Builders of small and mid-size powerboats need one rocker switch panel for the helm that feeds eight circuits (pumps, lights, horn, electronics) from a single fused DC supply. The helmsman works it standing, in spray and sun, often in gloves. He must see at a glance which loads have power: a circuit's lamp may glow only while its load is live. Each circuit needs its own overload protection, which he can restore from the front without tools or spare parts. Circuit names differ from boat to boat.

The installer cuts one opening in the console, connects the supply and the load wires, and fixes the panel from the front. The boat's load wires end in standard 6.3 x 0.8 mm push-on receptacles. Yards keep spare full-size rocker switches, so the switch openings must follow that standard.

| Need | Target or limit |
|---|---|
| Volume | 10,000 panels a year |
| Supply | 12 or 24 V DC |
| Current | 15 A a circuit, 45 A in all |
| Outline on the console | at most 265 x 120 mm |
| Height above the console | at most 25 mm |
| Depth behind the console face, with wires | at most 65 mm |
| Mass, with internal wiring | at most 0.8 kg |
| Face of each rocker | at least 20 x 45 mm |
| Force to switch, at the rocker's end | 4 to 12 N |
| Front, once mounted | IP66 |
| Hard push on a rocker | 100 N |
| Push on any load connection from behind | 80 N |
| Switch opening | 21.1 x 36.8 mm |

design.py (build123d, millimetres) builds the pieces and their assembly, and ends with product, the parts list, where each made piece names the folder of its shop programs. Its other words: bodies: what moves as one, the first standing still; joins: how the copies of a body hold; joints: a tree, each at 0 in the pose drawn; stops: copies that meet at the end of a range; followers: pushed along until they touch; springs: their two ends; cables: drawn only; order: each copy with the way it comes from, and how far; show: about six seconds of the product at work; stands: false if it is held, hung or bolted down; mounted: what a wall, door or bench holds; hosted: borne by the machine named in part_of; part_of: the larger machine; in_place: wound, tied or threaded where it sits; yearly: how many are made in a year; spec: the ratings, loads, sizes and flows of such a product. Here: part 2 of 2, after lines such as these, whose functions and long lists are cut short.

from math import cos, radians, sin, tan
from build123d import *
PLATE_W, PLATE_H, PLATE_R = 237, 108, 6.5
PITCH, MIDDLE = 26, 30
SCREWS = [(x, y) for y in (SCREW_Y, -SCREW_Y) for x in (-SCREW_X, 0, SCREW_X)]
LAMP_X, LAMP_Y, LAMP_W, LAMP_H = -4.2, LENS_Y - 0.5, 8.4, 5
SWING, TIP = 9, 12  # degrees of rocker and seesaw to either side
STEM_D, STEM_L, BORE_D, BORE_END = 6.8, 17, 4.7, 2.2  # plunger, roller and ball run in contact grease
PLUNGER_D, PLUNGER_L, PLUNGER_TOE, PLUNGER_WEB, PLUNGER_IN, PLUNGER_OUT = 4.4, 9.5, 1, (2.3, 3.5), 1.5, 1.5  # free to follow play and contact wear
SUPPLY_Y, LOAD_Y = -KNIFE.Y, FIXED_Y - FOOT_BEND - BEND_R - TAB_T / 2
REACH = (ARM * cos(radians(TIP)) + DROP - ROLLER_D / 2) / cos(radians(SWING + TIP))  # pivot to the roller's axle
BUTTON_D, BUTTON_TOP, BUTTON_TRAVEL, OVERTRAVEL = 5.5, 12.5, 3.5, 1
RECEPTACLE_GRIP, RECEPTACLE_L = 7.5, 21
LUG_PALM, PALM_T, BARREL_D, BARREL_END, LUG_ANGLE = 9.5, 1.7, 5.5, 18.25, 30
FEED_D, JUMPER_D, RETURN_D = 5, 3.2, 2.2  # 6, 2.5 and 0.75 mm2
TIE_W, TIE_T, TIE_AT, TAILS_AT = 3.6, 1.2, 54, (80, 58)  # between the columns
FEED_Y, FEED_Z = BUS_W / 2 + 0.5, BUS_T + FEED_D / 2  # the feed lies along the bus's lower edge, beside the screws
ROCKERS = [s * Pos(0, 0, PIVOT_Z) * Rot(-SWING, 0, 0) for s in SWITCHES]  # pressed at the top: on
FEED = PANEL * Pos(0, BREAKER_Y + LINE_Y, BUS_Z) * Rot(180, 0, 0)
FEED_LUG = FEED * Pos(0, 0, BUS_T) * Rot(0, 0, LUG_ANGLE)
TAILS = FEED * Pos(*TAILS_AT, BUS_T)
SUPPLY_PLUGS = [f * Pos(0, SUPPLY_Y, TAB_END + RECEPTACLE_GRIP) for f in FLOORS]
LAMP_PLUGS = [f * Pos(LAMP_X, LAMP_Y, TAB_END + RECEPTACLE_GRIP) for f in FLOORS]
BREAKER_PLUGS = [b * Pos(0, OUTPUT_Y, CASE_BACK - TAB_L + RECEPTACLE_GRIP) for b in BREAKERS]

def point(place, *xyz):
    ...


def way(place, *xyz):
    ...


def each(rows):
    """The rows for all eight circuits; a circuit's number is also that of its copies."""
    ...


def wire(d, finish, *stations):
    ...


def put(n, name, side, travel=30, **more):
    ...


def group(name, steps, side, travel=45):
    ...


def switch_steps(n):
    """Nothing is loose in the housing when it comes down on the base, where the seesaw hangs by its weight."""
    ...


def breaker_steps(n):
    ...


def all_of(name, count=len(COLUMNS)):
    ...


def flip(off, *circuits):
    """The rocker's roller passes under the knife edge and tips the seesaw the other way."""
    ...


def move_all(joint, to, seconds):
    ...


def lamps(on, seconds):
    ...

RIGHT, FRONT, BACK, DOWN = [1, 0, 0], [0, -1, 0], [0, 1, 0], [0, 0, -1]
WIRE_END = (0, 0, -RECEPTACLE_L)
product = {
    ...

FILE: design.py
    "followers": each(lambda n: [{"joint": f"plunger {n}", "between": [f"Roller-{n}", f"Seesaw-{n}"], "toward": -1}]),

    "stops": each(lambda n: [
        *({"joint": f"rocker {n}", "at": at, "between": [f"Rocker cap-{n}", f"Switch housing-{n}"]} for at in (0, 2 * SWING)),
        {"joint": f"seesaw {n}", "at": 0, "between": [f"Moving contact-{n}", f"Fixed contact-{n}"]},
        {"joint": f"seesaw {n}", "at": -2 * TIP, "between": [f"Seesaw-{n}", f"Switch base-{n}"]},
        {"joint": f"button {n}", "at": -OVERTRAVEL, "between": [f"Reset button-{n}", f"Breaker-{n}"]}]),
    "springs": each(lambda n: [
        {"copy": f"Switch spring-{n}", "from": [f"plunger {n}", point(ROCKERS[n - 1], 0, 0, PLUNGER_L - REACH)], "to": [f"rocker {n}", point(ROCKERS[n - 1], 0, 0, -BORE_END)]}]),
    "cables": [  # jumpers, the lamp chain with its tail to battery negative, and the feed; the installer adds the feed's fuse and the loads' wires
        *(wire(JUMPER_D, "red plastic", (a, WIRE_END, BACK), (b, (0, LAMP_Y - SUPPLY_Y, -RECEPTACLE_L - 14), DOWN), (b, WIRE_END, FRONT)) for a, b in zip(BREAKER_PLUGS, SUPPLY_PLUGS)),
        *(wire(RETURN_D, "black plastic", (a, WIRE_END, BACK), (a, (PITCH / 2, 0, -RECEPTACLE_L - 11), RIGHT), (b, WIRE_END, FRONT)) for a, b in zip(LAMP_PLUGS, LAMP_PLUGS[1:])),
        wire(RETURN_D, "black plastic", (LAMP_PLUGS[-1], WIRE_END, BACK), (LAMP_PLUGS[-1], (-4, -7, -RECEPTACLE_L - 7), DOWN),
             *((TAILS, ((FEED_D + RETURN_D) / 2, y, FEED_D / 2), DOWN) for y in (0, 15))),
        wire(FEED_D, "red plastic", (FEED_LUG, (BARREL_END - 2, 0, BARREL_D / 2), way(FEED_LUG, 1, 0, 0)),
             *((FEED, (x, FEED_Y, FEED_Z), RIGHT) for x in (TIE_AT, TIE_AT + PITCH / 2)), *((TAILS, (0, y, FEED_D / 2), DOWN) for y in (-38, 15)))],
    "order": [
        put(1, "Faceplate", FRONT), *each(switch_steps), *each(breaker_steps),
        *group("bus", [put(1, "Bus bar", BACK), put(1, "Feed stud", FRONT), put(1, "Feed lug", BACK), put(1, "Feed washer", BACK), put(1, "Feed nut", BACK)], BACK),
        *({"put": all_of(name), "from": BACK, "travel": 30} for name in ("Bus screw", "Breaker receptacle", "Supply receptacle", "Lamp receptacle")),
        {"put": ["Feed tie-1", "Tail tie-1"], "in_place": "tied"},
        put(1, "Gasket", BACK, 70), {"put": all_of("Label"), "from": FRONT, "travel": 20}, {"put": all_of("Mounting screw", len(SCREWS)), "from": FRONT, "travel": 35}],
    "show": [lamps(True, 0.5), lamps(False, 0.1), *(flip(1, n, n + 4) for n in range(1, 5)), *(flip(0, n, n + 4) for n in range(1, 5)), lamps(True, 0.9),
             lamps(False, 0.1), move_all("button", BUTTON_TRAVEL, 0.4),
             move_all("button", 0, 0.5), lamps(True, 0.7)],
    "stands": False,
    "mounted": ["Faceplate-1", *all_of("Mounting screw", len(SCREWS))],
    "part_of": "boat's helm console",
    # 45 A in all but 15 A a circuit, at 12 or 24 V; only the front is IP66
    "spec": {"volts": 12, "watts": 540, "ip": 66, "size": [PLATE_W, None, PLATE_H],
             "loads": [{"on": "Rocker cap-1", "newtons": 100, "way": BACK}, {"on": "Load terminal-1", "newtons": 80, "way": FRONT}, {"on": "Breaker-1", "newtons": 80, "way": FRONT}]},
}
